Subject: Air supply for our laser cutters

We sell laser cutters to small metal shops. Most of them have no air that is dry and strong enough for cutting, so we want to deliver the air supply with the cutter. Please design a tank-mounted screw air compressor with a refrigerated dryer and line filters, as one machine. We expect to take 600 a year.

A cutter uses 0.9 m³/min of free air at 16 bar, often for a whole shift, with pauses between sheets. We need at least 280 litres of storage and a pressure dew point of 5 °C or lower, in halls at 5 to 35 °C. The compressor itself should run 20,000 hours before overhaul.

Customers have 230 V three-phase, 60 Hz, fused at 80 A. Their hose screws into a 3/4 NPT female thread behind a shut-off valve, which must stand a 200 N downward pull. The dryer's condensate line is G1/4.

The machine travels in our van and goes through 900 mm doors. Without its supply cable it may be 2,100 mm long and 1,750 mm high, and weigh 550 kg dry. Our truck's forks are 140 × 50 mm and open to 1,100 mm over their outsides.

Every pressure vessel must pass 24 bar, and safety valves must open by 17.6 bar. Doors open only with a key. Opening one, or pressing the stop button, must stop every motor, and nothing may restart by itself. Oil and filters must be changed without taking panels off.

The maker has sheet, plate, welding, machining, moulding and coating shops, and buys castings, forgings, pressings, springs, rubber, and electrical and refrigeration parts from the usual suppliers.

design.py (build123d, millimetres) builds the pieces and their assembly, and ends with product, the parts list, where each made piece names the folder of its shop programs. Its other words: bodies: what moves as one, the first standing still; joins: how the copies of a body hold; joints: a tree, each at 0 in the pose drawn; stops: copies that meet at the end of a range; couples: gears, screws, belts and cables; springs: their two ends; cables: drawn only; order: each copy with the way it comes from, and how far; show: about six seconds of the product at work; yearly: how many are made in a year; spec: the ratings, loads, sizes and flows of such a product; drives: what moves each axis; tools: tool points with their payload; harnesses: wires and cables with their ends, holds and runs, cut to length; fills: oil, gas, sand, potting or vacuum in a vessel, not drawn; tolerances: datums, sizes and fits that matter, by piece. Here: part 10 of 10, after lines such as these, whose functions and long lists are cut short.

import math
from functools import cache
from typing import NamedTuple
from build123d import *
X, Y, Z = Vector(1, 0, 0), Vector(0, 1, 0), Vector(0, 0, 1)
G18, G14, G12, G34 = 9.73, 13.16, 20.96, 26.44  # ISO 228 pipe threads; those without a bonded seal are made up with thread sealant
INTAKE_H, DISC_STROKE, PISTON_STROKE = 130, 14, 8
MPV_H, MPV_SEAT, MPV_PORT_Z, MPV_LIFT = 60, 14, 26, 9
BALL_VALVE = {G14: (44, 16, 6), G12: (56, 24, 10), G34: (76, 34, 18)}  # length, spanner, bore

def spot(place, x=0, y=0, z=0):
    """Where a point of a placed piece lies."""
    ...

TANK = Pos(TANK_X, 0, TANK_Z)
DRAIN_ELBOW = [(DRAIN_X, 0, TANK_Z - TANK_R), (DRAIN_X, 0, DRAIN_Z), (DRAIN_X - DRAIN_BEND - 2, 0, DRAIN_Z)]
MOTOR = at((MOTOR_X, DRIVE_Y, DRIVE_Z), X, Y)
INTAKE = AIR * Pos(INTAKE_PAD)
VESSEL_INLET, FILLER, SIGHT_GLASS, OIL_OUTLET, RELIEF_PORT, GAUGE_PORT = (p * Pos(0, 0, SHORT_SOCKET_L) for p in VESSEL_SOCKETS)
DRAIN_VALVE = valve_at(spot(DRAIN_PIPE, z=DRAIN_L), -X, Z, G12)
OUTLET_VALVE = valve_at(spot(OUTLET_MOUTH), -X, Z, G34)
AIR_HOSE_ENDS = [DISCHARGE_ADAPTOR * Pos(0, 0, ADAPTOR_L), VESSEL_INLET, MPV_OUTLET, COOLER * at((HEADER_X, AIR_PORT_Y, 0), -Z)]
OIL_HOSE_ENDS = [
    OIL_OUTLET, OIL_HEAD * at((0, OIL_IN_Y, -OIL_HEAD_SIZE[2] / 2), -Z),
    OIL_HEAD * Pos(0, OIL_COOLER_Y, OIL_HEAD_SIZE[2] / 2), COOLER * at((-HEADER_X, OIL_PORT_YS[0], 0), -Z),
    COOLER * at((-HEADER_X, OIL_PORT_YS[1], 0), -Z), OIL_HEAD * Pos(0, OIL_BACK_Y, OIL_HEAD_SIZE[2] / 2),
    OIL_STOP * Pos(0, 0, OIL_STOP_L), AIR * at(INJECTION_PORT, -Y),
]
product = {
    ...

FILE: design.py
    "spec": {
        "grams": 440000,
        "size": [1850, 740, 1558],
        "volts": 230,
        "watts": 16000,
        "hot": {"Separator element-1": 95},  # no heater: the air and oil from the air end warm it
        "mates": [["Outlet valve body-1", "3/4 NPT"], ["Drain valve body-1", "G1/2"], ["Condensate outlet-1", "G1/4"], ["Control plate-1", "22 hole"],
                  ["Bell housing-1", "IEC 132 B5 bell", spot(MOTOR), -X], ["Motor plate-1", "IEC 132M base"]],
        "loads": [{"in": "Receiver shell-1", "bar": 16}, {"in": "Vessel shell-1", "bar": 16}, {"joint": "male rotor", "newton_metres": 40},
                  {"on": "Outlet valve body-1", "newtons": 200, "way": -Z, "at": spot(OUTLET_VALVE, BALL_VALVE[G34][0] / 2)}],  # a tug on the hose
        "flows": [
            {"of": "air", "bar": 1, "in": spot(INTAKE, z=INTAKE_H + 40), "out": spot(INTAKE, z=-20), "open": {"intake disc": 10}, "shut": {"intake disc": 0}, "bore": 8},
            {"of": "air", "bar": 16, "in": spot(AIR_HOSE_ENDS[0]), "out": spot(TANK), "bore": 6,
             "open": {"pressure piston": MPV_LIFT, "check poppet": MPV_LIFT}, "shut": {"pressure piston": 0, "check poppet": 0}},
            {"of": "air", "bar": 16, "in": spot(TANK), "out": spot(OUTLET_VALVE, 35), "open": {"outlet valve": 90}, "shut": {"outlet valve": 0}, "bore": 15},
            {"of": "water", "bar": 16, "in": DRAIN_ELBOW[0], "out": spot(DRAIN_VALVE, 25), "open": {"drain valve": 90}, "shut": {"drain valve": 0}, "bore": 10},
            {"of": "oil", "bar": 16, "in": spot(OIL_OUTLET), "out": spot(OIL_HOSE_ENDS[-1]), "bore": 6},
        ],
    },
}
